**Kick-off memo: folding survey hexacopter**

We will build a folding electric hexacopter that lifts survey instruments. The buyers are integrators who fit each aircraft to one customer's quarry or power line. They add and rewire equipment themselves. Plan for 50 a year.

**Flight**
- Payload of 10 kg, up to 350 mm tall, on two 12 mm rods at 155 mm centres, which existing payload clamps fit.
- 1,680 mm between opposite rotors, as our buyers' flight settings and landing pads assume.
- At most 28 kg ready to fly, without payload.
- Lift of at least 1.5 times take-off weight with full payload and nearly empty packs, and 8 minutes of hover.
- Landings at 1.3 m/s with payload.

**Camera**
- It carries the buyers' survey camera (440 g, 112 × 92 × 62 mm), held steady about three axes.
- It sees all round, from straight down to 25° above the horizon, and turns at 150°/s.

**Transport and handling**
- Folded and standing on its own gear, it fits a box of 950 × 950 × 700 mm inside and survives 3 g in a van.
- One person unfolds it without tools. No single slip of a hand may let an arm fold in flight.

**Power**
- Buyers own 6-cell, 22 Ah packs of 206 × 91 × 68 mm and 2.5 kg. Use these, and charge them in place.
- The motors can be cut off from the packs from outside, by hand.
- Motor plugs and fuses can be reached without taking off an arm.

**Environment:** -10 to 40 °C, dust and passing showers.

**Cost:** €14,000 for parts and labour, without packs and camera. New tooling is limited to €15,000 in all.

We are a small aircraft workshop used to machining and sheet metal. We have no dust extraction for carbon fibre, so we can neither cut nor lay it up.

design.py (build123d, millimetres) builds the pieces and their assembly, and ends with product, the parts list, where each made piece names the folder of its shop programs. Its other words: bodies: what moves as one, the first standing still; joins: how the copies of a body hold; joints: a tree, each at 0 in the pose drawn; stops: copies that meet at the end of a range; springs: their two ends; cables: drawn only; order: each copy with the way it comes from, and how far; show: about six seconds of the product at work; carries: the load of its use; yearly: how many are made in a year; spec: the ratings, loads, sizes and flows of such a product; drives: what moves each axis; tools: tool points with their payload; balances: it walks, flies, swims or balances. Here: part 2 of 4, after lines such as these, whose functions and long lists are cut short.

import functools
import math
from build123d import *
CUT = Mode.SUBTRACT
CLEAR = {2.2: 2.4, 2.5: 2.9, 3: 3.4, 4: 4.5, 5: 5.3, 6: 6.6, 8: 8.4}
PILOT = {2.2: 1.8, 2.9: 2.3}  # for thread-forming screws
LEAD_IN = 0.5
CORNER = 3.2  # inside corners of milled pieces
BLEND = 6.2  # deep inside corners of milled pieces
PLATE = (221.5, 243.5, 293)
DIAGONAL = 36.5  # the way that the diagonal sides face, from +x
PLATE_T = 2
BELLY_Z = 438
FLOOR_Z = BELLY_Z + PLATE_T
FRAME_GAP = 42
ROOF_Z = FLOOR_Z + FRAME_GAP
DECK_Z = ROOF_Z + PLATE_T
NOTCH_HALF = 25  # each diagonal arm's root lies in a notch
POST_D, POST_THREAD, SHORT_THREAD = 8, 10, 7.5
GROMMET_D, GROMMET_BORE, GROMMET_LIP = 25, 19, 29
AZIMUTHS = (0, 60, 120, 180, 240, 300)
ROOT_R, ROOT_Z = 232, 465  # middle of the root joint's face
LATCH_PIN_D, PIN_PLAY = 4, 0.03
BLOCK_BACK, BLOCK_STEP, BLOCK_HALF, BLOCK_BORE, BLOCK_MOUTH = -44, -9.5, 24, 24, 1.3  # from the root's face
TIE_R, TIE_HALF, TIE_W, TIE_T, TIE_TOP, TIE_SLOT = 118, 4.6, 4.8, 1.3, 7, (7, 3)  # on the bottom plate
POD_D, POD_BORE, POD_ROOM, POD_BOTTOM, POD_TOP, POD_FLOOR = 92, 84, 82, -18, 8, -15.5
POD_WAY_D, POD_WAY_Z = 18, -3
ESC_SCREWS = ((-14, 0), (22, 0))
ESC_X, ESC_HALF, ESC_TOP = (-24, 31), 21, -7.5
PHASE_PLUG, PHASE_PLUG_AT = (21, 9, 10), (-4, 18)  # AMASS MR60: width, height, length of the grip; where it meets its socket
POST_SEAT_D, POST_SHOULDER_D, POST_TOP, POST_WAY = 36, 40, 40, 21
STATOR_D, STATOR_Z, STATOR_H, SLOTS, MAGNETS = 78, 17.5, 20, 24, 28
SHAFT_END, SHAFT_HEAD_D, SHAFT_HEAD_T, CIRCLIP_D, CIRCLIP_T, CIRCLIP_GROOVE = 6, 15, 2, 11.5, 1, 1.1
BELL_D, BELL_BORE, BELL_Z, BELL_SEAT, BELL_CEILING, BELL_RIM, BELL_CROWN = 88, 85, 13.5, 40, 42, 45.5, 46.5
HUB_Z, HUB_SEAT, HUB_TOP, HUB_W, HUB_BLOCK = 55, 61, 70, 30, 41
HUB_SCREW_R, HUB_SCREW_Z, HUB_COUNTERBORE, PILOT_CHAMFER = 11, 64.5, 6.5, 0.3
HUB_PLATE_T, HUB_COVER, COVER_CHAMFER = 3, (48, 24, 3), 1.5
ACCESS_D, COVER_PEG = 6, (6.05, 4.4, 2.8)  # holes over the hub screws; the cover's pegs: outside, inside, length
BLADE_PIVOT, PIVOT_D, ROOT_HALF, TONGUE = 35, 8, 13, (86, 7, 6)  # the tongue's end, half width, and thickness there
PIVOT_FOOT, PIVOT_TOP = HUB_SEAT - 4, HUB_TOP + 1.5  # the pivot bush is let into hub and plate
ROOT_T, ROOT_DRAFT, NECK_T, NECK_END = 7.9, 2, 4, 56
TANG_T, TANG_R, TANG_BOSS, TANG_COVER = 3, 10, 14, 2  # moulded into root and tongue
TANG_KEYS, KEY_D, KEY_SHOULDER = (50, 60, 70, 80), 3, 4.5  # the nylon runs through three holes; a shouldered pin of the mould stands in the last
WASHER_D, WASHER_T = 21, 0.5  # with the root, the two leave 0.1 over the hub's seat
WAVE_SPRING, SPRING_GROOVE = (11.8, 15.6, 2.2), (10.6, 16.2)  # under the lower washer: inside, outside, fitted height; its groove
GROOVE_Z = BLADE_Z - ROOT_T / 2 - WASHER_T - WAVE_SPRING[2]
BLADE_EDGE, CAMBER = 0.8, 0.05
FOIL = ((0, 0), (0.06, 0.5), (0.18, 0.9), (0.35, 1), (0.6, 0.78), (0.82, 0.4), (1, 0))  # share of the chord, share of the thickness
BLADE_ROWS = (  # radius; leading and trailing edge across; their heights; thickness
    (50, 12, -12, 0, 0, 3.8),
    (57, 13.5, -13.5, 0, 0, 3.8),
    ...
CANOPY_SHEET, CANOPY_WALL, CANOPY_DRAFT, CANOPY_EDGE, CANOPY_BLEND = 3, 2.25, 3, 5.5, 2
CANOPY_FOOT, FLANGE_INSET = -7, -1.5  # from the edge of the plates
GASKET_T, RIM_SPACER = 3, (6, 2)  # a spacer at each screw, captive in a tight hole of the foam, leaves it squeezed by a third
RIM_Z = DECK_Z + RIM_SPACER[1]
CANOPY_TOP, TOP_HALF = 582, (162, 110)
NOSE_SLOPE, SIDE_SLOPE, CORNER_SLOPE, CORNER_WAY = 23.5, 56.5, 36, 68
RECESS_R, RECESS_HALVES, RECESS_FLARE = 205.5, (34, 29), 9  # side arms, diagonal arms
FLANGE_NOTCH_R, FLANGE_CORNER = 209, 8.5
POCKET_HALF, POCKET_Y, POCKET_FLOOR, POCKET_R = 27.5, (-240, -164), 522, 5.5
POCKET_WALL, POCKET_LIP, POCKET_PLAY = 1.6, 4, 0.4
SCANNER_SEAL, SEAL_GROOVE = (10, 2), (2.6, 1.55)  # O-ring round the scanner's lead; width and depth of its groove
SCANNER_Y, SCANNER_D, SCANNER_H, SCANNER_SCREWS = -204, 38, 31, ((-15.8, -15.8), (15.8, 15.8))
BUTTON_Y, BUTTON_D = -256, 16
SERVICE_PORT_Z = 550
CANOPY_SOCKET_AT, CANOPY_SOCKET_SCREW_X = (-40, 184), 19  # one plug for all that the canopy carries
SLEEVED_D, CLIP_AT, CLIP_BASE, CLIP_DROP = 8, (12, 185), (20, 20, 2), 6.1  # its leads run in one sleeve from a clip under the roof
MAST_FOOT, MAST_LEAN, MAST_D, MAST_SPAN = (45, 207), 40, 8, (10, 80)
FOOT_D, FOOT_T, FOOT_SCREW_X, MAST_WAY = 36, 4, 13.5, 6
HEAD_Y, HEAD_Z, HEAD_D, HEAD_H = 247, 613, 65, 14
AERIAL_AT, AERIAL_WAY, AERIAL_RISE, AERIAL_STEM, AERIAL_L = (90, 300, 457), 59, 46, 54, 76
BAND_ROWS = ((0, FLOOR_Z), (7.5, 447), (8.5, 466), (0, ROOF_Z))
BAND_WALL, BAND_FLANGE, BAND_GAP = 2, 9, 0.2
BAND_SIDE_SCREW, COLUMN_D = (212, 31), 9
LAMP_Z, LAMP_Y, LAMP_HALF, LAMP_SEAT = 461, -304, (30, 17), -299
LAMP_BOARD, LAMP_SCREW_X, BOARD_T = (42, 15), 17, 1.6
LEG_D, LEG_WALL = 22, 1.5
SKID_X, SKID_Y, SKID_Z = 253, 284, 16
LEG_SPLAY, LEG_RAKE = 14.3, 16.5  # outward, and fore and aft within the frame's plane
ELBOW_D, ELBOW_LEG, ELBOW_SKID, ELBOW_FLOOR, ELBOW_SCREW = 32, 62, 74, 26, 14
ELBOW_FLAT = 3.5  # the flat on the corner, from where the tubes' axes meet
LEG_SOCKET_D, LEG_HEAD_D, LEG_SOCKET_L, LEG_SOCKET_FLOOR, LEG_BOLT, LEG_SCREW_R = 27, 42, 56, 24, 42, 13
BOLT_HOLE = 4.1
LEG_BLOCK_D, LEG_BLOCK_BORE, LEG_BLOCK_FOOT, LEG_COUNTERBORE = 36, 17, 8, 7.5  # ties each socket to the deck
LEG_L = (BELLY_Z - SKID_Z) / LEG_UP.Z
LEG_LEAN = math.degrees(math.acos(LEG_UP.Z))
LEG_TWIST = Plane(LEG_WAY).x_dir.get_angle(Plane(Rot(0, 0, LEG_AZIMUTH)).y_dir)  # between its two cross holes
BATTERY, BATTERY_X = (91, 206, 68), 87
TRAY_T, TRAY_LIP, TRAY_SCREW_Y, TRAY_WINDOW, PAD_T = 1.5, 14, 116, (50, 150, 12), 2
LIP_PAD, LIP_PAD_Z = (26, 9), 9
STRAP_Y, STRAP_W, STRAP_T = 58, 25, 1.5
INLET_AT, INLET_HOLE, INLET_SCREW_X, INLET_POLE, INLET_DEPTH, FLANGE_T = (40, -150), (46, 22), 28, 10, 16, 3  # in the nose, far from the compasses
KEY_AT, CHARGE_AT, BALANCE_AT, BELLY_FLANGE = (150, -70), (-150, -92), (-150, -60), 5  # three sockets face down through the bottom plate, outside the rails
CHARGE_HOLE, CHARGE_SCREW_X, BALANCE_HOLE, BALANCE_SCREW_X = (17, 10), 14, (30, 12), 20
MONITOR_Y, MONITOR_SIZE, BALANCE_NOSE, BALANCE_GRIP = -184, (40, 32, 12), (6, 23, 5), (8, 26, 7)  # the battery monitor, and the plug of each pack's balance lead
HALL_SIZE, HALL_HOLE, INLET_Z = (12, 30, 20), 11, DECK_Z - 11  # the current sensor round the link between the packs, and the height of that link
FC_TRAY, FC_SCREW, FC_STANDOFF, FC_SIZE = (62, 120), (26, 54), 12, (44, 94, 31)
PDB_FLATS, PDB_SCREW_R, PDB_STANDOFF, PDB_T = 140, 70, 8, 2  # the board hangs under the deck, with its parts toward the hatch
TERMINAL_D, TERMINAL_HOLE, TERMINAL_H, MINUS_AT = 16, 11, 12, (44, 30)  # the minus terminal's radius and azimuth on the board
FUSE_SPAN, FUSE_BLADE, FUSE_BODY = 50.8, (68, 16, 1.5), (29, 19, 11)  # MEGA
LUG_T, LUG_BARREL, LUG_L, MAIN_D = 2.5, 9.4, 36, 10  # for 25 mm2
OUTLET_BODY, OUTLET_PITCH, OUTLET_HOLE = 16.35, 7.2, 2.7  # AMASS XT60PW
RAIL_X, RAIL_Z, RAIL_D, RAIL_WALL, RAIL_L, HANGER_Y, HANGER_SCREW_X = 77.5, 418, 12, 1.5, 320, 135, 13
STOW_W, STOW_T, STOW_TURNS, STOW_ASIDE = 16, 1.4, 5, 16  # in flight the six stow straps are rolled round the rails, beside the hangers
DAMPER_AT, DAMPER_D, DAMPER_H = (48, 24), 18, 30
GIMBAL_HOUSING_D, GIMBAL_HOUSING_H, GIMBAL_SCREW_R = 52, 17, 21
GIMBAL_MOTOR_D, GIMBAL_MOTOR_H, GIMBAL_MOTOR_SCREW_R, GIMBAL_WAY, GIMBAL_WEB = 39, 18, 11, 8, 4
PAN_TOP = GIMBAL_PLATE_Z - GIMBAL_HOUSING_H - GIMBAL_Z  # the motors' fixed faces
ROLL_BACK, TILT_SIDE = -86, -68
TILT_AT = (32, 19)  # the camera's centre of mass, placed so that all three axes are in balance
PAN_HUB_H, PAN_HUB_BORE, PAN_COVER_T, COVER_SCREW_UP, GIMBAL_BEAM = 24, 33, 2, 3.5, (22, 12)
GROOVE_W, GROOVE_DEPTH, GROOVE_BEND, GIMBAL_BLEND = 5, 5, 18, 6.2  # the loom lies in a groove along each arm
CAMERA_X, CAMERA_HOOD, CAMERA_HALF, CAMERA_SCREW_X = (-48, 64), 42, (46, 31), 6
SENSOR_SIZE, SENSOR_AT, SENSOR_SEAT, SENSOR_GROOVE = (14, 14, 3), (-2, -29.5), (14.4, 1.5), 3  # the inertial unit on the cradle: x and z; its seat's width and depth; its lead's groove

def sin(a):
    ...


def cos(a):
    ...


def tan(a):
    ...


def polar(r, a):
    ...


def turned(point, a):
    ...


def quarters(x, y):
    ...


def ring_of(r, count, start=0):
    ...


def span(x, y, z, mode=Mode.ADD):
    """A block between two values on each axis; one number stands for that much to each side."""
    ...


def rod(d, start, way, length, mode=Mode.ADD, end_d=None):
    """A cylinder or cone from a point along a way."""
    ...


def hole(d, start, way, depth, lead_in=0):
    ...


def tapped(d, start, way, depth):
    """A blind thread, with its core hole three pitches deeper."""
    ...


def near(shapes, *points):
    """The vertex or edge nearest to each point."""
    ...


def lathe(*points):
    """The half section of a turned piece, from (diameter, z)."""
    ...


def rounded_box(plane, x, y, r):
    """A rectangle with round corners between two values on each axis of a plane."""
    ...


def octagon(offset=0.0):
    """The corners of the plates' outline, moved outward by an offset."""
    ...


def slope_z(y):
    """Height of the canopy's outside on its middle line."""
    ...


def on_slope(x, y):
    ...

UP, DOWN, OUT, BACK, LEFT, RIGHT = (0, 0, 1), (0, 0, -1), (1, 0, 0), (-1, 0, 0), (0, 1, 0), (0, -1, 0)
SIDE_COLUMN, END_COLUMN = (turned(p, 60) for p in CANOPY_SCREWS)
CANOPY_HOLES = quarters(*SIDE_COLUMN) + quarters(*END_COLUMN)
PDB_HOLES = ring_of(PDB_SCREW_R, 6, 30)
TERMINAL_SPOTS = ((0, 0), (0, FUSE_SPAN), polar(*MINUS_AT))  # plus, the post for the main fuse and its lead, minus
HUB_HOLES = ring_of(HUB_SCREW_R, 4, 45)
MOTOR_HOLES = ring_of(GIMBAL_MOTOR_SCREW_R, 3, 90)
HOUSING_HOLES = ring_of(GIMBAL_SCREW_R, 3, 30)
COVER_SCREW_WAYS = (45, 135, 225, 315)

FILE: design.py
def make_hub():
    """The blades lie on its two ends, and fold until they meet the block in its middle."""
    seat = make_ring(*SPRING_GROOVE, HUB_SEAT - GROOVE_Z)
    with BuildPart() as hub:
        with BuildSketch(Plane.XY.offset(HUB_Z)) as foot:
            Polygon(*boat(12), align=None)
            fillet([v for v in foot.vertices() if abs(v.X) > BLADE_PIVOT], 10)
        extrude(amount=HUB_SEAT - HUB_Z)
        extrude(rounded_box(Plane.XY.offset(HUB_SEAT), HUB_BLOCK / 2, HUB_W / 2, 3), amount=HUB_TOP - HUB_SEAT)
        hole(SHAFT_HEAD_D, (0, 0, HUB_Z), UP, SHAFT_HEAD_T + 1, PILOT_CHAMFER)
        for x, y in HUB_HOLES:
            hole(CLEAR[3], (x, y, HUB_Z), UP, 15)
            hole(HUB_COUNTERBORE, (x, y, HUB_SCREW_Z), UP, 6)
        for s in (-1, 1):
            hole(CLEAR[5], (s * BLADE_PIVOT, 0, HUB_Z), UP, 15)
            hole(PIVOT_D, (s * BLADE_PIVOT, 0, HUB_SEAT), DOWN, HUB_SEAT - PIVOT_FOOT, PILOT_CHAMFER)
            add(Pos(s * BLADE_PIVOT, 0, GROOVE_Z) * seat, mode=CUT)
    return hub.part


def boat(end):
    """The hub seen from above: parallel in the middle, narrower toward the pivots."""
    a, b, c, d = quarters(HUB_BLOCK / 2, HUB_W / 2)
    e, f, g, h = quarters(BLADE_PIVOT + end, end - 1.5)
    return e, a, b, f, g, c, d, h


def make_hub_plate():
    """Clamped on both pivot bushes, it ties one blade's pull to the other's. The hub screws go in through it, so the propeller is built and balanced as a unit."""
    with BuildPart() as plate:
        with BuildSketch() as outline:
            Polygon(*boat(10), align=None)
            fillet([v for v in outline.vertices() if abs(v.X) > BLADE_PIVOT], 8)
            with Locations(*HUB_HOLES):
                Circle(ACCESS_D / 2, mode=CUT)
            with GridLocations(2 * BLADE_PIVOT, 0, 2, 1):
                Circle(CLEAR[5] / 2, mode=CUT)
        extrude(amount=HUB_PLATE_T)
        for s in (-1, 1):
            hole(PIVOT_D, (s * BLADE_PIVOT, 0, 0), UP, PIVOT_TOP - HUB_TOP)
    return plate.part


def make_pivot_bush():
    """Hardened and ground. The blade turns on it, it bears in hub and plate, and the screw through it only clamps"""
    with BuildPart() as bush:
        rod(PIVOT_D - PIN_PLAY, (0, 0, PIVOT_FOOT), UP, PIVOT_TOP - PIVOT_FOOT)
        chamfer(bush.edges().filter_by(GeomType.CIRCLE), PILOT_CHAMFER)
        hole(CLEAR[5], (0, 0, PIVOT_FOOT), UP, PIVOT_TOP - PIVOT_FOOT)
    return bush.part


def make_hub_cover():
    """The oval between the blade screws; two hollow pegs hold it in the plate, and it is prised off."""
    outside, inside, length = COVER_PEG
    with BuildPart() as cover:
        with BuildSketch():
            SlotOverall(*HUB_COVER[:2])
        extrude(amount=HUB_COVER[2])
        chamfer(cover.faces().sort_by(Axis.Z)[-1].edges(), COVER_CHAMFER)
        for x, y in HUB_HOLES[::2]:
            rod(outside, (x, y, 0), DOWN, length)
            hole(inside, (x, y, 0), DOWN, length)
    return cover.part


def mean_line(x, lead, trail, lead_z, trail_z):
    """The middle of the section at one radius; it is cambered wherever the blade is pitched."""
    rise = 0 if lead_z == trail_z else CAMBER * (lead - trail)
    return [(x, lead + (trail - lead) * u, lead_z + (trail_z - lead_z) * u + 4 * rise * u * (1 - u)) for u, _ in FOIL]


def along_chord(points):
    return Edge.make_spline(points, parameters=[u for u, _ in FOIL])


def foil(*row):
    """The section at one radius, with blunt edges."""
    upper, lower = ([(x, y, z + s * (BLADE_EDGE + h * (row[-1] - BLADE_EDGE)) / 2) for (x, y, z), (_, h) in zip(mean_line(*row[:-1]), FOIL)] for s in (1, -1))
    return Face(Wire([along_chord(upper), Edge.make_line(upper[-1], lower[-1]), along_chord(lower), Edge.make_line(lower[0], upper[0])]))


def spoon(r, inset):
    """An eye round the pivot that narrows to the tongue."""
    (x, y), half, end = polar(r, 60), TONGUE[1] - inset, TONGUE[0] - inset
    side = [(BLADE_PIVOT + x, y), (BLADE_PIVOT + x + (y - half) / tan(30), half), (end, half)]
    with BuildSketch() as outline:
        with Locations((BLADE_PIVOT, 0)):
            Circle(r)
        Polygon(*[(u, -v) for u, v in side], *side[::-1], align=None)
        fillet(near(outline.vertices(), side[1], (side[1][0], -half)), BLEND)
        fillet(near(outline.vertices(), side[2], (end, -half)), 3.5 - inset)
    return outline.sketch


def tang_body():
    with BuildPart() as tang:
        extrude(spoon(TANG_R, TANG_COVER), amount=TANG_T / 2, both=True)
        rod(TANG_BOSS, (BLADE_PIVOT, 0, -ROOT_T / 2), UP, ROOT_T)
        for x in TANG_KEYS[:-1]:
            hole(KEY_D, (x, 0, -TANG_T), UP, 2 * TANG_T)
    return tang.part


def make_blade_tang():
    """Takes the blade's pull of 1.8 kN to the pivot bush, and its bending to the washers"""
    with BuildPart() as tang:
        add(tang_body())
        hole(KEY_D, (TANG_KEYS[-1], 0, -TANG_T), UP, 2 * TANG_T)
        hole(PIVOT_D, (BLADE_PIVOT, 0, -ROOT_T), UP, 2 * ROOT_T)
    return tang.part


@functools.cache
def blade_body():
    """The outside of the blade: a thick eye and tongue, a flat neck, and the foil."""
    with BuildPart() as root:
        extrude(spoon(ROOT_HALF, 0), amount=ROOT_T / 2, both=True, taper=ROOT_DRAFT)
        with BuildSketch(Plane.XZ):
            Polygon((0, 0), (TONGUE[0], 0), (TONGUE[0], TONGUE[2] / 2), (NECK_END, ROOT_T / 2), (0, ROOT_T / 2), align=None)
            mirror(about=Plane.XZ)
        extrude(amount=2 * ROOT_HALF, both=True, mode=Mode.INTERSECT)
    with BuildPart() as blade:
        loft([foil(*row) for row in BLADE_ROWS], ruled=True)
        span((BLADE_PIVOT, NECK_END), ROOT_HALF, NECK_T / 2)
        add(root.part)
    return blade.part


@functools.cache
def make_blade_ccw():
    with BuildPart() as blade:
        add(blade_body())
        add(tang_body(), mode=CUT)
        hole(KEY_SHOULDER, (TANG_KEYS[-1], 0, -TANG_T / 2), DOWN, ROOT_T)
    return blade.part


def make_blade_cw():
    return mirror(make_blade_ccw(), Plane.XZ)


def make_blade_washer():
    with BuildPart() as washer:
        rod(WASHER_D, (0, 0, 0), UP, WASHER_T)
        hole(PIVOT_D + 0.3, (0, 0, 0), UP, WASHER_T)
    return washer.part


# ---------------------------------------------------------------- canopy

def facet(point, way, slope):
    """The plane of the core under a facet that passes through a point and falls by slope toward the way named."""
    return Plane(point, z_dir=(*polar(sin(slope), way), cos(slope))).offset(-CANOPY_EDGE)


@functools.cache
def canopy_core():
    """The canopy's facets, each moved inward by the radius of the edges."""
    half_x, diagonal, half_y = (v + CANOPY_FOOT for v in PLATE)
    foot, wall, bottom = RIM_Z + CANOPY_WALL, 90 - CANOPY_DRAFT, RIM_Z - 10
    peak = (*TOP_HALF, CANOPY_TOP)
    with BuildPart() as core:
        span((0, 300), (0, 300), (bottom, CANOPY_TOP - CANOPY_EDGE))
        for point, way, slope in ((peak, 0, SIDE_SLOPE), (peak, 90, NOSE_SLOPE), ((half_x, 0, foot), 0, wall), ((0, half_y, foot), 90, wall), ((*polar(diagonal, DIAGONAL), foot), DIAGONAL, wall)):
            split(bisect_by=facet(point, way, slope), keep=Keep.BOTTOM)
        with BuildPart(mode=CUT):  # the shoulder beside each diagonal arm
            with Locations(Rot(0, 0, AZIMUTHS[1])):
                span((0, 300), (-200, 0), (bottom, CANOPY_TOP))
            split(bisect_by=facet(peak, CORNER_WAY, CORNER_SLOPE), keep=Keep.TOP)
        for a, half in zip(AZIMUTHS, RECESS_HALVES):
            with BuildPart(mode=CUT):  # room for the root latch
                with Locations(Rot(0, 0, a)):
                    span((150, 320), 70, (bottom - 1, CANOPY_TOP))
                for across, way in ((0, 0), (half, -90 + RECESS_FLARE), (-half, 90 - RECESS_FLARE)):
                    split(bisect_by=facet((*turned((RECESS_R, across), a), foot), a + way, wall), keep=Keep.TOP)
        mirror(about=Plane.YZ)
        mirror(about=Plane.XZ)
    return core.part


@functools.cache
def canopy_room():
    """The room inside the canopy, reaching below its rim."""
    with BuildPart() as room:
        add(canopy_core())
        offset(amount=CANOPY_EDGE - CANOPY_WALL, kind=Kind.ARC)
    return room.part


def flange_outline():
    with BuildSketch() as outline:
        Polygon(*octagon(FLANGE_INSET), align=None)
        fillet(outline.vertices(), 10)
        for a in AZIMUTHS:
            with Locations(Rot(0, 0, a) * Pos(FLANGE_NOTCH_R + 50, 0)):
                RectangleRounded(100, 2 * NOTCH_HALF, FLANGE_CORNER, mode=CUT)
    return outline.sketch


SLOPE_HOLES = [(BUTTON_D + 0.5, on_slope(0, BUTTON_Y))] + [(d, on_slope(s * MAST_FOOT[0], MAST_FOOT[1]) * Pos(x, 0)) for s in (-1, 1) for d, x in ((MAST_WAY + 2, 0), (CLEAR[3], -FOOT_SCREW_X), (CLEAR[3], FOOT_SCREW_X))]


def make_canopy():
    room = canopy_room()
    with BuildPart() as canopy:
        add(canopy_core())
        offset(amount=CANOPY_EDGE, kind=Kind.ARC)
        split(bisect_by=Plane.XY.offset(RIM_Z + 1))
        with BuildSketch(Plane.XY.offset(RIM_Z)):
            add(flange_outline())
            with Locations(*CANOPY_HOLES):
                Circle(CLEAR[3] / 2, mode=CUT)
        extrude(amount=CANOPY_WALL)
        fillet(canopy.faces().filter_by(Plane.XY).sort_by(Axis.Z)[1].inner_wires().sort_by(SortBy.LENGTH)[-1].edges(), CANOPY_BLEND)
        add(room, mode=CUT)
        extrude(rounded_box(Plane.XY.offset(DECK_Z + 20), POCKET_HALF, POCKET_Y, POCKET_R), amount=100, mode=CUT)
        for d, place in SLOPE_HOLES:
            with Locations(place):
                Cylinder(d / 2, 10, mode=CUT)
    return canopy.part


def make_canopy_gasket():
    rim = canopy_core().split(Plane.XY.offset(RIM_Z)).faces().sort_by(Axis.Z)[0]
    with BuildPart() as gasket:
        with BuildSketch():
            add(flange_outline())
            with BuildSketch(mode=CUT):
                Polygon(*[(v.X, v.Y) for v in (e @ 0 for e in rim.outer_wire().order_edges())], align=None)
                offset(amount=CANOPY_EDGE - CANOPY_WALL)
            with Locations(*CANOPY_HOLES):
                Circle(RIM_SPACER[0] / 2 - 0.2, mode=CUT)
        extrude(amount=GASKET_T)
    return gasket.part


def make_scanner_pocket():
    """The cup that the scanner stands in, flush with the canopy's nose."""
    front, back = POCKET_Y
    slope = Plane(on_slope(0, front))

    def outline(z, grown):
        return rounded_box(Plane.XY.offset(z), POCKET_HALF + grown, (front - grown, back + grown), POCKET_R + grown)

    with BuildPart() as pocket:
        extrude(outline(POCKET_FLOOR - 6, POCKET_LIP), amount=60)  # lip, bonded under the canopy
        split(bisect_by=slope.offset(-CANOPY_WALL), keep=Keep.BOTTOM)
        split(bisect_by=slope.offset(-CANOPY_WALL - 2), keep=Keep.TOP)
        extrude(outline(POCKET_FLOOR - 2, -POCKET_PLAY), amount=60)
        split(bisect_by=slope, keep=Keep.BOTTOM)
        extrude(outline(POCKET_FLOOR, -POCKET_PLAY - POCKET_WALL), amount=60, mode=CUT)
        for x, y in SCANNER_SCREWS:
            rod(6, (x, SCANNER_Y + y, POCKET_FLOOR), DOWN, 10)
            hole(PILOT[2.2], (x, SCANNER_Y + y, POCKET_FLOOR), DOWN, 8)
        rod(19, (0, SCANNER_Y, POCKET_FLOOR), DOWN, 4)
        hole(6.5, (0, SCANNER_Y, POCKET_FLOOR), DOWN, 4)
        with BuildSketch(Plane.XY.offset(POCKET_FLOOR)):
            with Locations((0, SCANNER_Y)):
                Circle((sum(SCANNER_SEAL) + SEAL_GROOVE[0]) / 2)
                Circle((sum(SCANNER_SEAL) - SEAL_GROOVE[0]) / 2, mode=CUT)
        extrude(amount=-SEAL_GROOVE[1], mode=CUT)
        span(5.2, (back - 3, back), (SERVICE_PORT_Z - 2.7, SERVICE_PORT_Z + 2.7), CUT)
    return pocket.part


MAST_WAY_UP = Vector(0, sin(MAST_LEAN - NOSE_SLOPE), cos(MAST_LEAN - NOSE_SLOPE))


def make_mast_foot():
    """Stands on the tail's slope, with its socket leaning further back."""
    with BuildPart() as foot:
        rod(14, MAST_WAY_UP * -3, MAST_WAY_UP, 33)
        rod(19, MAST_WAY_UP * 8, MAST_WAY_UP, 9)
        span(20, 20, (-10, 0), CUT)
        rod(FOOT_D, (0, 0, 0), UP, FOOT_T)
        hole(MAST_D + 0.2, MAST_WAY_UP * 30, -MAST_WAY_UP, 30 - MAST_SPAN[0], LEAD_IN)
        hole(MAST_WAY, MAST_WAY_UP * -3, MAST_WAY_UP, 20)
        for s in (-1, 1):
            hole(CLEAR[3], (s * FOOT_SCREW_X, 0, 0), UP, FOOT_T)
    return foot.part


def make_mast():
    with BuildPart() as mast:
        rod(MAST_D, (0, 0, MAST_SPAN[0]), UP, MAST_SPAN[1] - MAST_SPAN[0])
        hole(MAST_WAY, (0, 0, 0), UP, MAST_SPAN[1])
    return mast.part


def make_head_seat():
    """Holds the satellite head level on the leaning mast; drawn from the mast's foot."""
    way, height = Vector(0, sin(MAST_LEAN), cos(MAST_LEAN)), HEAD_Z - slope_z(MAST_FOOT[1])
    with BuildPart() as seat:
        rod(14, way * (MAST_SPAN[1] - 19), way, 45)
        rod(44, (0, HEAD_Y - MAST_FOOT[1] + 9, height), DOWN, 2.5)
        span(30, (0, 100), (height, height + 30), CUT)
        hole(MAST_D + 0.2, way * (MAST_SPAN[1] - 19), way, 19, LEAD_IN)
        hole(MAST_WAY, way * MAST_SPAN[1], way, 25)
    return seat.part


# ---------------------------------------------------------------- band

@functools.cache
def band_body(inset):
    with BuildPart() as body:
        for offset_, z in BAND_ROWS:
            with BuildSketch(Plane.XY.offset(z)):
                Polygon(*octagon(offset_ - inset), align=None)
        loft(ruled=True)
    return body.part


def sector(first, second, inset):
    """The room between the notches of two neighbouring arms."""
    half = NOTCH_HALF + BAND_GAP + inset
    with BuildSketch(Plane.XY.offset(FLOOR_Z)) as room:
        Polygon(polar(2 * half, (first + second) / 2), turned((400, half), first), turned((400, -half), second), align=None)
    return room.sketch


def band_section(first, second, columns, inserts):
    """One length of the band, between two arms: a channel with end walls, and columns for the screws."""
    outside, inside = band_body(0), band_body(BAND_WALL + 0.1)
    with BuildPart() as band:
        extrude(sector(first, second, 0), amount=FRAME_GAP)
        add(outside, mode=Mode.INTERSECT)
        with BuildPart(mode=CUT):
            extrude(Pos(0, 0, BAND_WALL) * sector(first, second, BAND_WALL), amount=FRAME_GAP - 2 * BAND_WALL)
            add(inside, mode=Mode.INTERSECT)
        with BuildSketch(Plane.XY.offset(FLOOR_Z)):
            Polygon(*octagon(-BAND_FLANGE), align=None)
            for a, s in ((first, 1), (second, -1)):
                if a % 180:
                    with Locations(Rot(0, 0, a) * Pos(ROOT_R + BLOCK_STEP, s * (NOTCH_HALF + BAND_GAP + BAND_WALL - 10))):
                        Rectangle(80, 20, align=(Align.MIN, Align.CENTER), mode=CUT)
        extrude(amount=FRAME_GAP, mode=CUT)
        for x, y in columns:
            rod(COLUMN_D - 0.6, (x, y, FLOOR_Z), UP, FRAME_GAP)
            hole(PILOT[2.9], (x, y, FLOOR_Z), UP, 10)
        for x, y in inserts:
            hole(4, (x, y, ROOF_Z), DOWN, 7)
    return band.part


@functools.cache
def make_side_band_a():
    return band_section(0, 60, (SIDE_COLUMN, BAND_SIDE_SCREW), (SIDE_COLUMN,))


def make_side_band_b():
    return mirror(make_side_band_a(), Plane.YZ)


def make_tail_band():
    columns = quarters(*END_COLUMN)[:2]
    plain = band_section(60, 120, columns, columns)
    with BuildPart() as band:
        add(plain)
        for s in (-1, 1):
            way = Vector(s * cos(AERIAL_WAY), sin(AERIAL_WAY), 0)
            start = Vector(s * AERIAL_AT[0], *AERIAL_AT[1:]) - way * 6
            rod(14, start, way, 7)
            hole(6.3, start, way, 7)
            hole(16, start + way * 7, way, 6)
    return band.part


def lamp_oval(y, inset):
    with BuildSketch(Plane.XZ.offset(-y)) as oval:
        with Locations((0, LAMP_Z)):
            Ellipse(LAMP_HALF[0] - inset, LAMP_HALF[1] - inset)
    return oval.sketch


def make_nose_band():
    columns = quarters(*END_COLUMN)[2:]
    plain = band_section(240, 300, columns, columns)
    with BuildPart() as band:
        add(plain)
        extrude(lamp_oval(LAMP_SEAT + 7, -1), amount=LAMP_SEAT + 7 - LAMP_Y)
        extrude(lamp_oval(LAMP_SEAT, 1.8), amount=10, mode=CUT)
        for x, d in ((-LAMP_SCREW_X, PILOT[2.2]), (LAMP_SCREW_X, PILOT[2.2]), (0, 9)):
            hole(d, (x, LAMP_SEAT, LAMP_Z), LEFT, 8)
    return band.part


def make_lamp_lens():
    """Half an ellipsoid, open toward +y, with a spigot for the band."""
    with BuildPart() as lens:
        for inset, mode in ((0, Mode.ADD), (3.2, CUT)):
            with BuildSketch(Plane.XZ):
                Ellipse(LAMP_HALF[0] - inset, LAMP_HALF[1] - inset)
                split(bisect_by=Plane.XZ)
            revolve(axis=Axis.X, mode=mode)
        span(40, (0, 40), 40, CUT)
        with BuildSketch(Plane.XZ):
            Ellipse(LAMP_HALF[0] - 2, LAMP_HALF[1] - 2)
            Ellipse(LAMP_HALF[0] - 3, LAMP_HALF[1] - 3, mode=CUT)
        extrude(amount=-2)
    return lens.part


def make_lamp_board():
    with BuildPart() as board:
        with BuildSketch():
            RectangleRounded(*LAMP_BOARD, 4)
            with Locations((-LAMP_SCREW_X, 0), (LAMP_SCREW_X, 0)):
                Circle(1.35, mode=CUT)
        extrude(amount=BOARD_T)
    return board.part


# ---------------------------------------------------------------- landing gear

ELBOW_UP = Vector(0, -sin(LEG_RAKE), cos(LEG_RAKE))


def make_elbow():
    """Joins a leg, which rises toward -y, to a skid that runs toward -y; a gusset fills the corner, and its tip is flat."""
    r = ELBOW_D / 2
    with BuildPart() as elbow:
        with BuildLine(Plane.YZ) as path:
            FilletPolyline((-ELBOW_SKID, 0), (0, 0), (ELBOW_UP.Y * ELBOW_LEG, ELBOW_UP.Z * ELBOW_LEG), radius=r + 0.5)
        with BuildSketch(Plane.XZ.offset(ELBOW_SKID)):
            Circle(r)
        sweep(path=path.line)
        with BuildSketch(Plane.YZ):
            Polygon((-56, 0), (-14, 2), (ELBOW_UP.Y * 14 - 2, ELBOW_UP.Z * 14), (ELBOW_UP.Y * 44, ELBOW_UP.Z * 44), align=None)
        extrude(amount=r - 1.5, both=True)
        split(bisect_by=Plane((0, 0, 0), z_dir=Vector(RIGHT) + ELBOW_UP).offset(-ELBOW_FLAT))
        for way, length in ((Vector(RIGHT), ELBOW_SKID), (ELBOW_UP, ELBOW_LEG)):
            hole(LEG_D + 0.2, way * length, -way, length - ELBOW_FLOOR, LEAD_IN)
            hole(3.2, way * (length - ELBOW_SCREW) - Vector(r, 0, 0), OUT, 2 * r)
    return elbow.part


def make_skid():
    half = SKID_Y - ELBOW_FLOOR
    with BuildPart() as skid:
        rod(LEG_D, (0, -half, 0), LEFT, 2 * half)
        hole(LEG_D - 2 * LEG_WALL, (0, -half, 0), LEFT, 2 * half)
        for s in (-1, 1):
            hole(PILOT[2.9], (-20, s * (SKID_Y - ELBOW_SKID + ELBOW_SCREW), 0), OUT, 40)
    return skid.part


def leg_tube(hand):
    """From the elbow's corner upward; the bolt at the top lies turned to the screws below."""
    with BuildPart() as leg:
        rod(LEG_D, (0, 0, ELBOW_FLOOR), UP, LEG_L - LEG_SOCKET_FLOOR - ELBOW_FLOOR)
        hole(LEG_D - 2 * LEG_WALL, (0, 0, 0), UP, LEG_L)
        hole(PILOT[2.9], (-20, 0, ELBOW_LEG - ELBOW_SCREW), OUT, 40)
        way = Vector(*polar(1, hand * LEG_TWIST), 0)
        hole(BOLT_HOLE, Vector(0, 0, LEG_L - LEG_BOLT) - way * 20, way, 40)
    return leg.part


def make_leg_a():
    return leg_tube(1)


def make_leg_b():
    return leg_tube(-1)


LEG_SEAT = Rot(0, LEG_LEAN, 0)  # the bottom plate's underside, as the socket sees it
LEG_SOCKET_OUTSIDE = ((LEG_SOCKET_D - 1, -LEG_SOCKET_L), (LEG_SOCKET_D, -LEG_SOCKET_L + LEAD_IN), (LEG_SOCKET_D, -27), (LEG_HEAD_D, -19), (LEG_HEAD_D, 9))

LEG_SOCKET_INSIDE = ((LEG_D + 1.1, -LEG_SOCKET_L), (LEG_D + 0.1, -LEG_SOCKET_L + LEAD_IN), (LEG_D + 0.1, -LEG_SOCKET_FLOOR), (14, -LEG_SOCKET_FLOOR))


def make_leg_socket():
    """Turned about the leg's axis; its head is cut to the slant of the plate."""
    seat = Plane(LEG_SEAT)
    with BuildPart() as socket:
        revolve(lathe(*LEG_SOCKET_OUTSIDE, (14, 9), *LEG_SOCKET_INSIDE[::-1]), Axis.Z)
        split(bisect_by=seat, keep=Keep.BOTTOM)
        for x, y in ring_of(LEG_SCREW_R, 4, 45):
            tapped(4, seat.from_local_coords((x, y, 0)), -seat.z_dir, SHORT_THREAD)
        hole(BOLT_HOLE, (0, -20, -LEG_BOLT), LEFT, 40)
    return socket.part


def make_leg_block():
    """Stands between the plates over a socket, so that both plates take the leg's moment"""
    with BuildPart() as block:
        rod(LEG_BLOCK_D, (0, 0, 0), UP, FRAME_GAP)
        chamfer(block.edges().filter_by(GeomType.CIRCLE), LEAD_IN)
        hole(LEG_BLOCK_BORE, (0, 0, 0), UP, FRAME_GAP)
        for x, y in ring_of(LEG_SCREW_R, 4, 45):
            hole(CLEAR[4], (x, y, 0), UP, FRAME_GAP)
            hole(LEG_COUNTERBORE, (x, y, LEG_BLOCK_FOOT), UP, FRAME_GAP)
        for x, y in ring_of(LEG_SCREW_R, 4):
            tapped(4, (x, y, FRAME_GAP), DOWN, SHORT_THREAD)
    return block.part


# ---------------------------------------------------------------- trays, board and rails

TRAY_HALF = (BATTERY[0] / 2 + PAD_T, BATTERY[1] / 2 + PAD_T)  # inside the lips
TRAY_TABS, TRAY_SIDE_LIP, TRAY_EAR = (12, 40), 38, 9


def make_battery_tray():
    """Padded lips on all four sides stop the pack; an ear at each end sits on a post."""
    with BuildPart() as tray:
        with BuildSketch():
            Rectangle(2 * TRAY_HALF[0] - 2 * TRAY_T, 2 * TRAY_HALF[1] - 2 * TRAY_T)
            SlotCenterToCenter(2 * TRAY_SCREW_Y, 2 * TRAY_EAR, rotation=90)
            RectangleRounded(*TRAY_WINDOW, mode=CUT)
            with Locations(*quarters(BATTERY[0] / 2 + 2, STRAP_Y)):
                RectangleRounded(6, STRAP_W + 4, 1.5, mode=CUT)
            with Locations((0, -TRAY_SCREW_Y), (0, TRAY_SCREW_Y)):
                Circle(CLEAR[4] / 2, mode=CUT)
        extrude(amount=TRAY_T)
        for plane, half, lips in ((Plane.XZ, TRAY_HALF[0], [(-TRAY_SIDE_LIP, TRAY_SIDE_LIP)]), (Plane.YZ, TRAY_HALF[1], [TRAY_TABS, (-TRAY_TABS[1], -TRAY_TABS[0])])):
            for start, end in lips:
                with BuildSketch(plane.offset(start)):
                    with Locations((0, 25)):
                        RectangleRounded(2 * (half + TRAY_T), 50, 2 * TRAY_T)
                        RectangleRounded(2 * half, 50 - 2 * TRAY_T, TRAY_T, mode=CUT)
                    Rectangle(2 * (half - TRAY_T), 10, mode=CUT)
                    Rectangle(400, 2 * TRAY_LIP, mode=Mode.INTERSECT)
                extrude(amount=end - start)
    return tray.part


def make_battery_pad():
    with BuildPart() as pad:
        with BuildSketch():
            RectangleRounded(BATTERY[0] - 4, BATTERY[1] - 4, 4)
            RectangleRounded(*TRAY_WINDOW, mode=CUT)
        extrude(amount=PAD_T)
    return pad.part


def make_lip_pad():
    with BuildPart() as pad:
        with BuildSketch():
            RectangleRounded(*LIP_PAD, 2)
        extrude(amount=PAD_T)
    return pad.part


def make_controller_tray():
    with BuildPart() as tray:
        with BuildSketch():
            RectangleRounded(*FC_TRAY, 5)
            with Locations(*quarters(*FC_SCREW)):
                Circle(CLEAR[3] / 2, mode=CUT)
        extrude(amount=TRAY_T)
    return tray.part


def make_distribution_board():
    with BuildPart() as board:
        with BuildSketch():
            RegularPolygon(PDB_FLATS / 2, 6, major_radius=False, rotation=30)
            with Locations(*PDB_HOLES):
                Circle(1.6, mode=CUT)
            with Locations(*TERMINAL_SPOTS):
                Circle(TERMINAL_HOLE / 2, mode=CUT)
            with Locations(*[turned((PDB_FLATS / 2 - OUTLET_BODY, s * OUTLET_PITCH / 2), a) for a in AZIMUTHS for s in (-1, 1)]):
                Circle(OUTLET_HOLE / 2, mode=CUT)
        extrude(amount=PDB_T)
    return board.part


def make_payload_rail():
    with BuildPart() as rail:
        rod(RAIL_D, (0, -RAIL_L / 2, 0), LEFT, RAIL_L)
        hole(RAIL_D - 2 * RAIL_WALL, (0, -RAIL_L / 2, 0), LEFT, RAIL_L)
    return rail.part


RAIL_CLAMP_Z = -12


def make_rail_hanger():
    """Hangs from the bottom plate; a screw across the slit squeezes the rail, which lies on the y axis."""
    top = BELLY_Z - RAIL_Z
    with BuildPart() as hanger:
        with BuildSketch(Plane.XZ):
            Circle(10)
            Polygon((-18, top), (-18, top - 10), (-9.5, 0), (-5, -8), (-5, -17), (5, -17), (5, -8), (9.5, 0), (18, top - 10), (18, top), align=None)
            Circle(RAIL_D / 2 + 0.05, mode=CUT)
            Rectangle(1.5, 20, align=(Align.CENTER, Align.MAX), mode=CUT)
        extrude(amount=7, both=True)
        hole(CLEAR[3], (-10, 0, RAIL_CLAMP_Z), OUT, 20)
        for s in (-1, 1):
            hole(PILOT[2.9], (s * HANGER_SCREW_X, 0, top), DOWN, 9)
    return hanger.part


# ---------------------------------------------------------------- gimbal

def make_gimbal_plate():
    with BuildPart() as plate:
        with BuildSketch() as outline:
            Circle(GIMBAL_HOUSING_D / 2 + 2)
            for s in (-1, 1):
                SlotCenterPoint((0, 0), (DAMPER_AT[0], s * DAMPER_AT[1]), DAMPER_D)
            fillet([v for v in outline.vertices() if v.center().length < GIMBAL_HOUSING_D / 2 + 3 and abs(v.Y) > 0.1], 2)
            with Locations(*quarters(*DAMPER_AT), *HOUSING_HOLES):
                Circle(CLEAR[3] / 2, mode=CUT)
            Circle(7, mode=CUT)
        extrude(amount=PLATE_T)
    return plate.part


def motor_seat(plane):
    """Screw holes and the cable way through a web that a gimbal motor lies on; the web lies on the plane's +z side."""
    hole(GIMBAL_WAY, plane.origin, plane.z_dir, GIMBAL_WEB)
    for x, y in MOTOR_HOLES:
        hole(CLEAR[2.5], plane.from_local_coords((x, y, 0)), plane.z_dir, GIMBAL_WEB)


def paddle(plane):
    """A motor's round seat, blended into a beam that runs along the plane's x."""
    r, half = GIMBAL_MOTOR_D / 2, GIMBAL_BEAM[0] / 2
    with BuildSketch(plane) as outline:
        Circle(r)
        Rectangle(r + 2 * GIMBAL_BLEND, 2 * half, align=(Align.MIN, Align.CENTER))
        fillet(near(outline.vertices(), (r, half), (r, -half)), GIMBAL_BLEND)
    return outline.sketch


def cable_groove(*points):
    """The outline of a groove along a path with one bend."""
    with BuildSketch() as outline:
        with BuildLine() as path:
            FilletPolyline(*points, radius=GROOVE_BEND)
            offset(amount=GROOVE_W / 2)
        make_face()
    return outline.sketch


# A motor's z runs from its fixed face to its turning face
PAN_MOTOR = Pos(0, 0, PAN_TOP) * Rot(180, 0, 0)
ROLL_MOTOR = Pos(ROLL_BACK, 0, 0) * Rot(0, 90, 0) * Rot(0, 0, -90)
TILT_MOTOR = Pos(0, TILT_SIDE, 0) * Rot(-90, 0, 0) * Rot(0, 0, -90)
FIXED_SEAT, TURNING_SEAT = Rot(0, 180, 0), Pos(0, 0, GIMBAL_MOTOR_H)


def make_gimbal_housing():
    """Carries the pan motor and holds the gimbal's controller."""
    top = PAN_TOP + GIMBAL_HOUSING_H
    with BuildPart() as housing:
        revolve(lathe((0, PAN_TOP), (GIMBAL_MOTOR_D + 1, PAN_TOP), (GIMBAL_HOUSING_D, PAN_TOP + 6), (GIMBAL_HOUSING_D, top), (34, top), (34, PAN_TOP + GIMBAL_WEB), (0, PAN_TOP + GIMBAL_WEB)), Axis.Z)
        motor_seat(Plane(PAN_MOTOR * FIXED_SEAT))
        for x, y in HOUSING_HOLES:
            hole(PILOT[2.9], (x, y, top), DOWN, 9)
    return housing.part


PAN_FACE, ROLL_FACE, TILT_SEAT = PAN_TOP - GIMBAL_MOTOR_H, ROLL_BACK + GIMBAL_MOTOR_H, TILT_AT[1] + TILT_SIDE
GROOVE_IN, GROOVE_FLOOR = GIMBAL_WEB + GROOVE_W / 2, GIMBAL_BEAM[0] / 2 - GROOVE_DEPTH  # from a motor's face, and from the beam's middle
PAN_GROOVE = ((-8, PAN_FACE - GROOVE_IN), (ROLL_BACK - GROOVE_IN, PAN_FACE - GROOVE_IN), (ROLL_BACK - GROOVE_IN, 8))
ROLL_GROOVE = ((ROLL_FACE + GROOVE_IN, -8), (ROLL_FACE + GROOVE_IN, TILT_SEAT - GROOVE_IN), (TILT_AT[0] - 8, TILT_SEAT - GROOVE_IN))
SEAT_POCKET = 29
COVER_SCREW_Z = PAN_FACE - PAN_HUB_H + COVER_SCREW_UP


def make_pan_arm():
    """From a hub under the pan motor back and down to the roll motor."""
    half, t = GIMBAL_BEAM[0] / 2, GIMBAL_BEAM[1]
    back, low = ROLL_BACK - t, PAN_FACE - t
    with BuildPart() as arm:
        with BuildSketch(Plane.XZ) as side:
            Polygon((0, PAN_FACE), (back, PAN_FACE), (back, 0), (ROLL_BACK, 0), (ROLL_BACK, low), (0, low), align=None)
            fillet(near(side.vertices(), (back, PAN_FACE), (ROLL_BACK, low)), GROOVE_BEND)
        extrude(amount=half, both=True)
        extrude(paddle(Plane((0, 0, low), x_dir=BACK, z_dir=UP)), amount=t)
        extrude(paddle(Plane((back, 0, 0), x_dir=UP, z_dir=OUT)), amount=t)
        rod(GIMBAL_MOTOR_D, (0, 0, PAN_FACE), DOWN, PAN_HUB_H)
        hole(PAN_HUB_BORE, (0, 0, PAN_FACE - GIMBAL_WEB), DOWN, PAN_HUB_H)
        hole(SEAT_POCKET, (ROLL_BACK - GIMBAL_WEB, 0, 0), BACK, t)
        extrude(Plane.XZ.offset(-GROOVE_FLOOR) * cable_groove(*PAN_GROOVE), amount=GIMBAL_MOTOR_D, dir=LEFT, mode=CUT)
        motor_seat(Plane(PAN_MOTOR * TURNING_SEAT))
        motor_seat(Plane(ROLL_MOTOR * FIXED_SEAT))
        for a in COVER_SCREW_WAYS:
            hole(CLEAR[2.2], (0, 0, COVER_SCREW_Z), (*polar(1, a), 0), GIMBAL_MOTOR_D / 2 + 1)
    return arm.part


def make_pan_cover():
    """Shuts the hub from below, and is held by screws through its rim."""
    low = PAN_FACE - PAN_HUB_H
    with BuildPart() as cover:
        rod(GIMBAL_MOTOR_D, (0, 0, low), DOWN, PAN_COVER_T)
        fillet(cover.edges().sort_by(Axis.Z)[0], 1)
        rod(PAN_HUB_BORE - 0.5, (0, 0, low), UP, 2 * COVER_SCREW_UP)
        hole(20, (0, 0, low), UP, 2 * COVER_SCREW_UP)
        for a in COVER_SCREW_WAYS:
            hole(PILOT[2.2], (0, 0, COVER_SCREW_Z), (*polar(1, a), 0), PAN_HUB_BORE / 2)
    return cover.part


def make_roll_arm():
    """From the roll motor round the camera's side to the tilt motor."""
    half, t, front = GIMBAL_BEAM[0] / 2, GIMBAL_BEAM[1], TILT_AT[0]
    outer, inner = (ROLL_FACE, TILT_SEAT - t), (ROLL_FACE + t, TILT_SEAT)
    with BuildPart() as arm:
        with BuildSketch() as plan:
            Polygon((ROLL_FACE, 0), outer, (front, outer[1]), (front, TILT_SEAT), inner, (inner[0], 0), align=None)
            fillet(near(plan.vertices(), outer, inner), GROOVE_BEND)
        extrude(amount=half, both=True)
        extrude(paddle(Plane((ROLL_FACE, 0, 0), x_dir=RIGHT, z_dir=OUT)), amount=t)
        extrude(paddle(Plane((front, TILT_SEAT, 0), x_dir=BACK, z_dir=RIGHT)), amount=t)
        hole(SEAT_POCKET, (ROLL_FACE + GIMBAL_WEB, 0, 0), OUT, t)
        hole(SEAT_POCKET, (front, TILT_SEAT - GIMBAL_WEB, 0), RIGHT, t)
        extrude(Plane.XY.offset(-GROOVE_FLOOR) * cable_groove(*ROLL_GROOVE), amount=GIMBAL_MOTOR_D, dir=DOWN, mode=CUT)
        motor_seat(Plane(ROLL_MOTOR * TURNING_SEAT))
        motor_seat(Plane(Pos(*TILT_AT) * TILT_MOTOR * FIXED_SEAT))
    return arm.part


CRADLE_BAR, CRADLE_X, CRADLE_COUNTERBORES = 7, (-12, 8), (5.4, 8.5)
CRADLE_BACK = Plane.XZ.offset(-TILT_SIDE - GIMBAL_MOTOR_H)  # the face that lies on the tilt motor


def sensor_seat():
    """The seat of the inertial unit, and the groove for its lead from the motor's shaft."""
    with BuildSketch(CRADLE_BACK) as seat:
        with Locations(SENSOR_AT):
            RectangleRounded(SENSOR_SEAT[0], SENSOR_SEAT[0], 2)
        SlotCenterPoint((0, SENSOR_AT[1] / 2), (0, 0), SENSOR_GROOVE)
    return seat.sketch


def make_camera_cradle():
    """Turns on the tilt motor, holds the camera by a screw from above and one from below, and carries the inertial unit."""
    side, half, (back, front) = TILT_SIDE + GIMBAL_MOTOR_H, CAMERA_HALF[1], CRADLE_X
    with BuildPart() as cradle:
        with BuildSketch(CRADLE_BACK) as plate:
            Circle(GIMBAL_MOTOR_D / 2 + 2)
            with Locations(((back + front) / 2, 0)):
                Rectangle(front - back, 2 * (half + CRADLE_BAR))
            fillet([v for v in plate.vertices() if 1 < abs(v.Y) < half], BLEND)
        extrude(amount=-GIMBAL_WEB)
        for s in (-1, 1):
            with BuildSketch(Plane.XY.offset(s * half)) as bar:
                Polygon((back, side), (front, side), (front, -22), (CAMERA_SCREW_X + 10, -22), (CAMERA_SCREW_X + 10, 10), (back, 10), align=None)
                fillet(near(bar.vertices(), (front, -22)), CORNER)
                with Locations((CAMERA_SCREW_X, 0)):
                    Circle(CLEAR[4] / 2, mode=CUT)
            extrude(amount=s * CRADLE_BAR)
            hole(CRADLE_COUNTERBORES[1], (CAMERA_SCREW_X, 0, s * (half + GIMBAL_WEB)), (0, 0, s), CRADLE_BAR)
        motor_seat(Plane(TILT_MOTOR * TURNING_SEAT))
        for x, y in MOTOR_HOLES:
            hole(CRADLE_COUNTERBORES[0], Plane(TILT_MOTOR * TURNING_SEAT).from_local_coords((x, y, 2)), LEFT, 2)
        extrude(sensor_seat(), amount=SENSOR_SEAT[1], dir=LEFT, mode=CUT)
    return cradle.part


# ---------------------------------------------------------------- bought pieces

HEADS = {"cap": {3: (5.5, 3, 2.5), 4: (7, 4, 3)}, "button": {2.5: (4.7, 1.4, 1.5), 3: (5.7, 1.65, 2), 4: (7.6, 2.2, 2.5), 5: (9.5, 2.75, 3), 8: (14, 4.4, 5)}, "pan": {2.2: (4.2, 1.8, 1.3), 2.9: (5.5, 2.4, 1.8)}}


def make_screw(kind, d, length):
    head, height, key = HEADS[kind][d]
    with BuildPart() as screw:
        if kind == "cap":
            revolve(lathe((0, -length), (d, -length), (d, 0), (head, 0), (head, 0.9 * height), (0.9 * head, height), (0, height)), Axis.Z)
        elif kind == "pan":
            revolve(lathe((0, -length), (0.2 * d, -length), (d, 0.8 * d - length), (d, 0), (head, 0), (head, 0.55 * height), (0.65 * head, height), (0, height)), Axis.Z)
        else:
            revolve(lathe((0, -length), (d, -length), (d, 0), (head, 0), (head, 0.2 * height), (0.85 * head, 0.6 * height), (0.5 * head, height), (0, height)), Axis.Z)
        with BuildSketch(Plane.XY.offset(height)):
            RegularPolygon(key / 2, 6, major_radius=False)
        extrude(amount=-0.55 * height, mode=CUT)
    return screw.part


def make_nut(d, flats, height, collar=0.0):
    with BuildPart() as nut:
        with BuildSketch():
            RegularPolygon(flats / 2, 6, major_radius=False)
        extrude(amount=height)
        if collar:
            rod(0.94 * flats, (0, 0, height), UP, collar)
        hole(d, (0, 0, 0), UP, height + collar)
    return nut.part


def make_ring(bore, outside, height, low=0.0):
    with BuildPart() as ring:
        rod(outside, (0, 0, low), UP, height)
        hole(bore, (0, 0, low), UP, height)
    return ring.part


def make_clinch_nut():
    with BuildPart() as nut:
        revolve(lathe((3, -0.9), (4.2, -0.9), (4.2, 0), (6.3, 0), (6.3, 1.5), (3, 1.5)), Axis.Z)
    return nut.part


def make_e_clip(bore, outside, thickness):
    """DIN 6799, open toward +x."""
    with BuildPart() as clip:
        with BuildSketch():
            Circle(outside / 2)
            Circle(bore / 2, mode=CUT)
            Polygon((0, 0.42 * bore), (0, -0.42 * bore), (outside / 2 + 0.5, -0.6 * bore), (outside / 2 + 0.5, 0.6 * bore), align=None, mode=CUT)
        extrude(amount=thickness)
    return clip.part


def make_o_ring(bore, cord):
    with BuildPart() as ring:
        Torus((bore + cord) / 2, cord / 2)
    return ring.part


def make_circlip():
    with BuildPart() as clip:
        with BuildSketch():
            with Locations((0, 0.4)):
                Circle(7.2)
            with Locations((0, -6)):
                Rectangle(10, 5)
            Circle(CIRCLIP_D / 2, mode=CUT)
            Rectangle(3.3, 12, align=(Align.CENTER, Align.MAX), mode=CUT)
        extrude(amount=CIRCLIP_T)
    return clip.part


def make_grommet():
    with BuildPart() as grommet:
        revolve(lathe((GROMMET_BORE, -2), (GROMMET_LIP, -2), (GROMMET_LIP, 0), (GROMMET_D, 0), (GROMMET_D, PLATE_T), (GROMMET_LIP, PLATE_T), (GROMMET_LIP, PLATE_T + 2), (GROMMET_BORE, PLATE_T + 2)), Axis.Z)
    return grommet.part


def make_pod_bush():
    """Split, so that it goes in after the plug has passed; lines the pod's cable way, 0.3 tight; its collar bears at z = 0."""
    with BuildPart() as bush:
        revolve(lathe((16, -0.8), (POD_WAY_D + 1.5, -0.8), (POD_WAY_D + 1.5, 0), (POD_WAY_D + 0.3, 0), (POD_WAY_D + 0.3, 7), (16, 7)), Axis.Z)
        span((-POD_WAY_D, 0), 0.2, 10, CUT)
    return bush.part


def make_loom_tie():
    """Round the loom and through the bottom plate; z = 0 is the plate's top."""
    with BuildPart() as tie:
        for grow, mode in ((TIE_T, Mode.ADD), (0, CUT)):
            with BuildSketch(Plane.YZ) as loop:
                with Locations((0, -PLATE_T - grow)):
                    Rectangle(2 * (TIE_HALF + grow), PLATE_T + TIE_TOP + 2 * grow, align=(Align.CENTER, Align.MIN))
                fillet(loop.vertices().group_by(Axis.Y)[-1], 4 + grow)
            extrude(amount=TIE_W / 2, both=True, mode=mode)
        span(3.9, (TIE_HALF, TIE_HALF + 5.6), (0, 6))
    return tie.part


def make_stator():
    """A laminated star on a plain hub"""
    with BuildPart() as stator:
        with BuildSketch(Plane.XY.offset(STATOR_Z)):
            Circle(STATOR_D / 2)
            Circle(STATOR_D / 2 - 1.5, mode=CUT)
            with PolarLocations(STATOR_D / 2, SLOTS, 180 / SLOTS):
                Rectangle(6, 2.4, mode=CUT)
            Circle(27)
            with PolarLocations(32, SLOTS):
                Rectangle(12, 3)
            Circle(POST_SEAT_D / 2, mode=CUT)
        extrude(amount=STATOR_H)
    return stator.part


def make_stator_winding():
    """A coil on every tooth, joined by a ring of links"""
    with BuildPart() as winding:
        with BuildSketch(Plane.YZ.offset(28)):
            with Locations((0, STATOR_Z + STATOR_H / 2)):
                Rectangle(6.6, STATOR_H + 6)
                Rectangle(3, STATOR_H, mode=CUT)
        wound = extrude(amount=8.5, mode=Mode.PRIVATE)
        with PolarLocations(0, SLOTS):
            add(wound)
        revolve(lathe((50, STATOR_Z - 4), (60, STATOR_Z - 4), (60, STATOR_Z - 2), (50, STATOR_Z - 2)), Axis.Z)
    return winding.part


def make_magnet_ring():
    """A steel yoke lined with magnets"""
    with BuildPart() as ring:
        with BuildSketch(Plane.XY.offset(BELL_SEAT)):
            Circle(BELL_BORE / 2 - 0.03)
            Circle(BELL_BORE / 2 - 1.3, mode=CUT)
            with PolarLocations(STATOR_D / 2 + 1.5, MAGNETS):
                Rectangle(2, 7)
        extrude(amount=-STATOR_H - 4)
    return ring.part


def phase_body(x, inset=0):
    """The section of the phase plug and its socket, keyed by two cut corners."""
    (width, height, _), y = PHASE_PLUG, PHASE_PLUG_AT[1]
    with BuildSketch(Plane.YZ.offset(x)) as section:
        with Locations((y, ESC_TOP + height / 2)):
            Rectangle(width - 2 * inset, height - 2 * inset)
        chamfer(section.vertices().group_by(Axis.Y)[-1], 2)
    return section.sketch


def make_speed_controller():
    """A potted board on its heat plate, with a capacitor at each side and the phase socket on top"""
    with BuildPart() as controller:
        extrude(rounded_box(Plane.XY.offset(POD_FLOOR), ESC_X, ESC_HALF, 9), amount=ESC_TOP - POD_FLOOR)
        for s in (-1, 1):
            extrude(rounded_box(Plane.YZ, (s * (ESC_HALF - 4), s * (ESC_HALF + 8)), (POD_FLOOR, ESC_TOP), 3), amount=16, both=True)
        extrude(phase_body(PHASE_PLUG_AT[0]), amount=-12)
        extrude(phase_body(PHASE_PLUG_AT[0], 1), amount=-8, mode=CUT)
        for x, y in ESC_SCREWS:
            hole(3, (x, y, POD_FLOOR), UP, 5)
    return controller.part


def make_phase_plug():
    with BuildPart() as plug:
        extrude(phase_body(PHASE_PLUG_AT[0]), amount=PHASE_PLUG[2])
        extrude(phase_body(PHASE_PLUG_AT[0], 1), amount=-8)
    return plug.part


def make_case(length, width, height, r=3):
    with BuildPart() as case:
        extrude(rounded_box(Plane.XY, length / 2, width / 2, r), amount=height)
    return case.part


def make_battery():
    with BuildPart() as pack:
        span(BATTERY[0] / 2, BATTERY[1] / 2, (0, BATTERY[2]))
        fillet(pack.edges(), 4)
    return pack.part


def make_battery_strap():
    """Hook and loop, round the pack and through the deck; z = 0 is the deck's top."""
    with BuildPart() as strap:
        for grow, mode in ((STRAP_T, Mode.ADD), (0, CUT)):
            extrude(rounded_box(Plane.XZ, BATTERY[0] / 2 + grow, (-PLATE_T - grow, TRAY_T + PAD_T + BATTERY[2] + grow), 0.5 + grow), amount=STRAP_W / 2, both=True, mode=mode)
    return strap.part


def make_stow_strap(d=RAIL_D, turns=STOW_TURNS):
    """Hook and loop on its two sides, rolled round a tube that lies on the y axis."""
    step = (STOW_T + 0.1) / 2
    with BuildPart() as strap:
        with BuildSketch(Plane.XZ):
            with BuildLine():
                for k in range(2 * turns):
                    CenterArc((step * (k % 2), 0), (d + STOW_T) / 2 + step * k, 180 * (k % 2), 180)
                offset(amount=STOW_T / 2)
            make_face()
        extrude(amount=STOW_W / 2, both=True)
    return strap.part


def make_battery_socket():
    with BuildPart() as socket:
        extrude(rounded_box(Plane.XY, INLET_SCREW_X + 5, 13, 4), amount=FLANGE_T)
        extrude(rounded_box(Plane.XY.offset(-INLET_DEPTH), INLET_HOLE[0] / 2 - 0.3, INLET_HOLE[1] / 2 - 0.3, 2), amount=INLET_DEPTH + 14)
        extrude(rounded_box(Plane.XY.offset(4), 21, 9, 2), amount=10, mode=CUT)
        for s in (-1, 1):
            hole(CLEAR[3], (s * INLET_SCREW_X, 0, 0), UP, FLANGE_T)
    return socket.part


def make_battery_plug():
    with BuildPart() as plug:
        extrude(rounded_box(Plane.XY.offset(4), 21, 9, 2), amount=10)
        extrude(rounded_box(Plane.XY.offset(14), 23, 11, 3), amount=14)
    return plug.part


def make_loop_key():
    """A battery plug whose poles are bridged by a loop of cable, which is its handle; a thumb latch at each end keeps it in."""
    with BuildPart() as key:
        add(make_battery_plug())
        for s in (-1, 1):
            span((s * 23, s * 25), 4, (6, 26))
        with BuildLine(Plane.XZ) as loop:
            FilletPolyline((-16, 28), (-16, 60), (16, 60), (16, 28), radius=15)
        with BuildSketch(Plane.XY.offset(28)):
            with Locations((-16, 0)):
                Circle(MAIN_D / 2)
        sweep(path=loop.line)
    return key.part


def belly_socket(size, screw_x, reach):
    """Its flange lies inside on the bottom plate and is screwed from below; z points out of the belly."""
    with BuildPart() as socket:
        extrude(rounded_box(Plane.XY, screw_x + 4, size[1] / 2 + 2, 4), amount=-BELLY_FLANGE)
        extrude(rounded_box(Plane.XY.offset(-INLET_DEPTH), size[0] / 2 - 0.3, size[1] / 2 - 0.3, 2), amount=INLET_DEPTH + reach)
        for s in (-1, 1):
            hole(3, (s * screw_x, 0, 0), DOWN, BELLY_FLANGE)
    return socket.part


def make_key_socket():
    with BuildPart() as socket:
        add(belly_socket(INLET_HOLE, INLET_SCREW_X, 14))
        extrude(rounded_box(Plane.XY.offset(4), 21, 9, 2), amount=10, mode=CUT)
    return socket.part


def make_charge_socket():
    with BuildPart() as socket:
        add(belly_socket(CHARGE_HOLE, CHARGE_SCREW_X, 8))
        for s in (-1, 1):
            hole(4, (s * OUTLET_PITCH / 2, 0, 0), UP, 8)
    return socket.part


def make_balance_socket():
    with BuildPart() as socket:
        add(belly_socket(BALANCE_HOLE, BALANCE_SCREW_X, 8))
        extrude(rounded_box(Plane.XY, BALANCE_HOLE[0] / 2 - 2, BALANCE_HOLE[1] / 2 - 2, 1), amount=8, mode=CUT)
    return socket.part


def balance_nose():
    """The section of a balance plug where it enters the monitor's side, keyed by two cut corners."""
    with BuildSketch(Plane.YZ.offset(MONITOR_SIZE[0] / 2)) as nose:
        with Locations((0, MONITOR_SIZE[2] / 2)):
            Rectangle(*BALANCE_NOSE[1:])
        chamfer(nose.vertices().group_by(Axis.Y)[-1], 1.5)
    return nose.sketch


def make_battery_monitor():
    with BuildPart() as monitor:
        add(make_case(*MONITOR_SIZE))
        for a in (0, 180):
            extrude(Rot(0, 0, a) * balance_nose(), amount=-BALANCE_NOSE[0], mode=CUT)
    return monitor.part


def make_balance_plug():
    (length, width, height), side, middle = BALANCE_GRIP, MONITOR_SIZE[0] / 2, MONITOR_SIZE[2] / 2
    with BuildPart() as plug:
        span((side, side + length), width / 2, (middle - height / 2, middle + height / 2))
        extrude(balance_nose(), amount=-BALANCE_NOSE[0])
    return plug.part


def make_current_sensor():
    """Hangs under the deck, whose underside is z = 0."""
    with BuildPart() as sensor:
        span(HALL_SIZE[0] / 2, HALL_SIZE[1] / 2, (-HALL_SIZE[2], 0))
        hole(HALL_HOLE, (-HALL_SIZE[0], 0, INLET_Z - ROOF_Z), OUT, 2 * HALL_SIZE[0])
    return sensor.part


def make_loom_clip():
    """Hangs under the canopy's roof, which is z = 0, with its eye along y."""
    with BuildPart() as clip:
        span(CLIP_BASE[0] / 2, CLIP_BASE[1] / 2, (-CLIP_BASE[2], 0))
        rod(SLEEVED_D + 3, (0, -5, -CLIP_DROP), LEFT, 10)
        hole(SLEEVED_D, (0, -5, -CLIP_DROP), LEFT, 10)
    return clip.part


def make_canopy_socket():
    """Lies on the deck with its mouth toward +y."""
    with BuildPart() as socket:
        extrude(rounded_box(Plane.XY, CANOPY_SOCKET_SCREW_X + 4, 5, 3), amount=FLANGE_T)
        span(14, 8, (0, 10))
        span(12.5, (0, 8), (1.5, 8.5), CUT)
        for s in (-1, 1):
            hole(CLEAR[3], (s * CANOPY_SOCKET_SCREW_X, 0, 0), UP, FLANGE_T)
    return socket.part


def make_canopy_plug():
    with BuildPart() as plug:
        span(12.5, (0, 8), (1.5, 8.5))
        span(14, (8, 18), (0.5, 9.5))
        span(3, (10, 18), (9.5, 12))
    return plug.part


def make_main_fuse():
    """Its two bolt holes lie on the y axis, the first at the origin."""
    with BuildPart() as fuse:
        with Locations((0, FUSE_SPAN / 2, FUSE_BLADE[2] / 2)):
            Box(FUSE_BLADE[1], FUSE_BLADE[0], FUSE_BLADE[2])
            Box(FUSE_BODY[1], FUSE_BODY[0], FUSE_BODY[2])
        for y in (0, FUSE_SPAN):
            hole(CLEAR[8], (0, y, 0), UP, FUSE_BLADE[2])
    return fuse.part
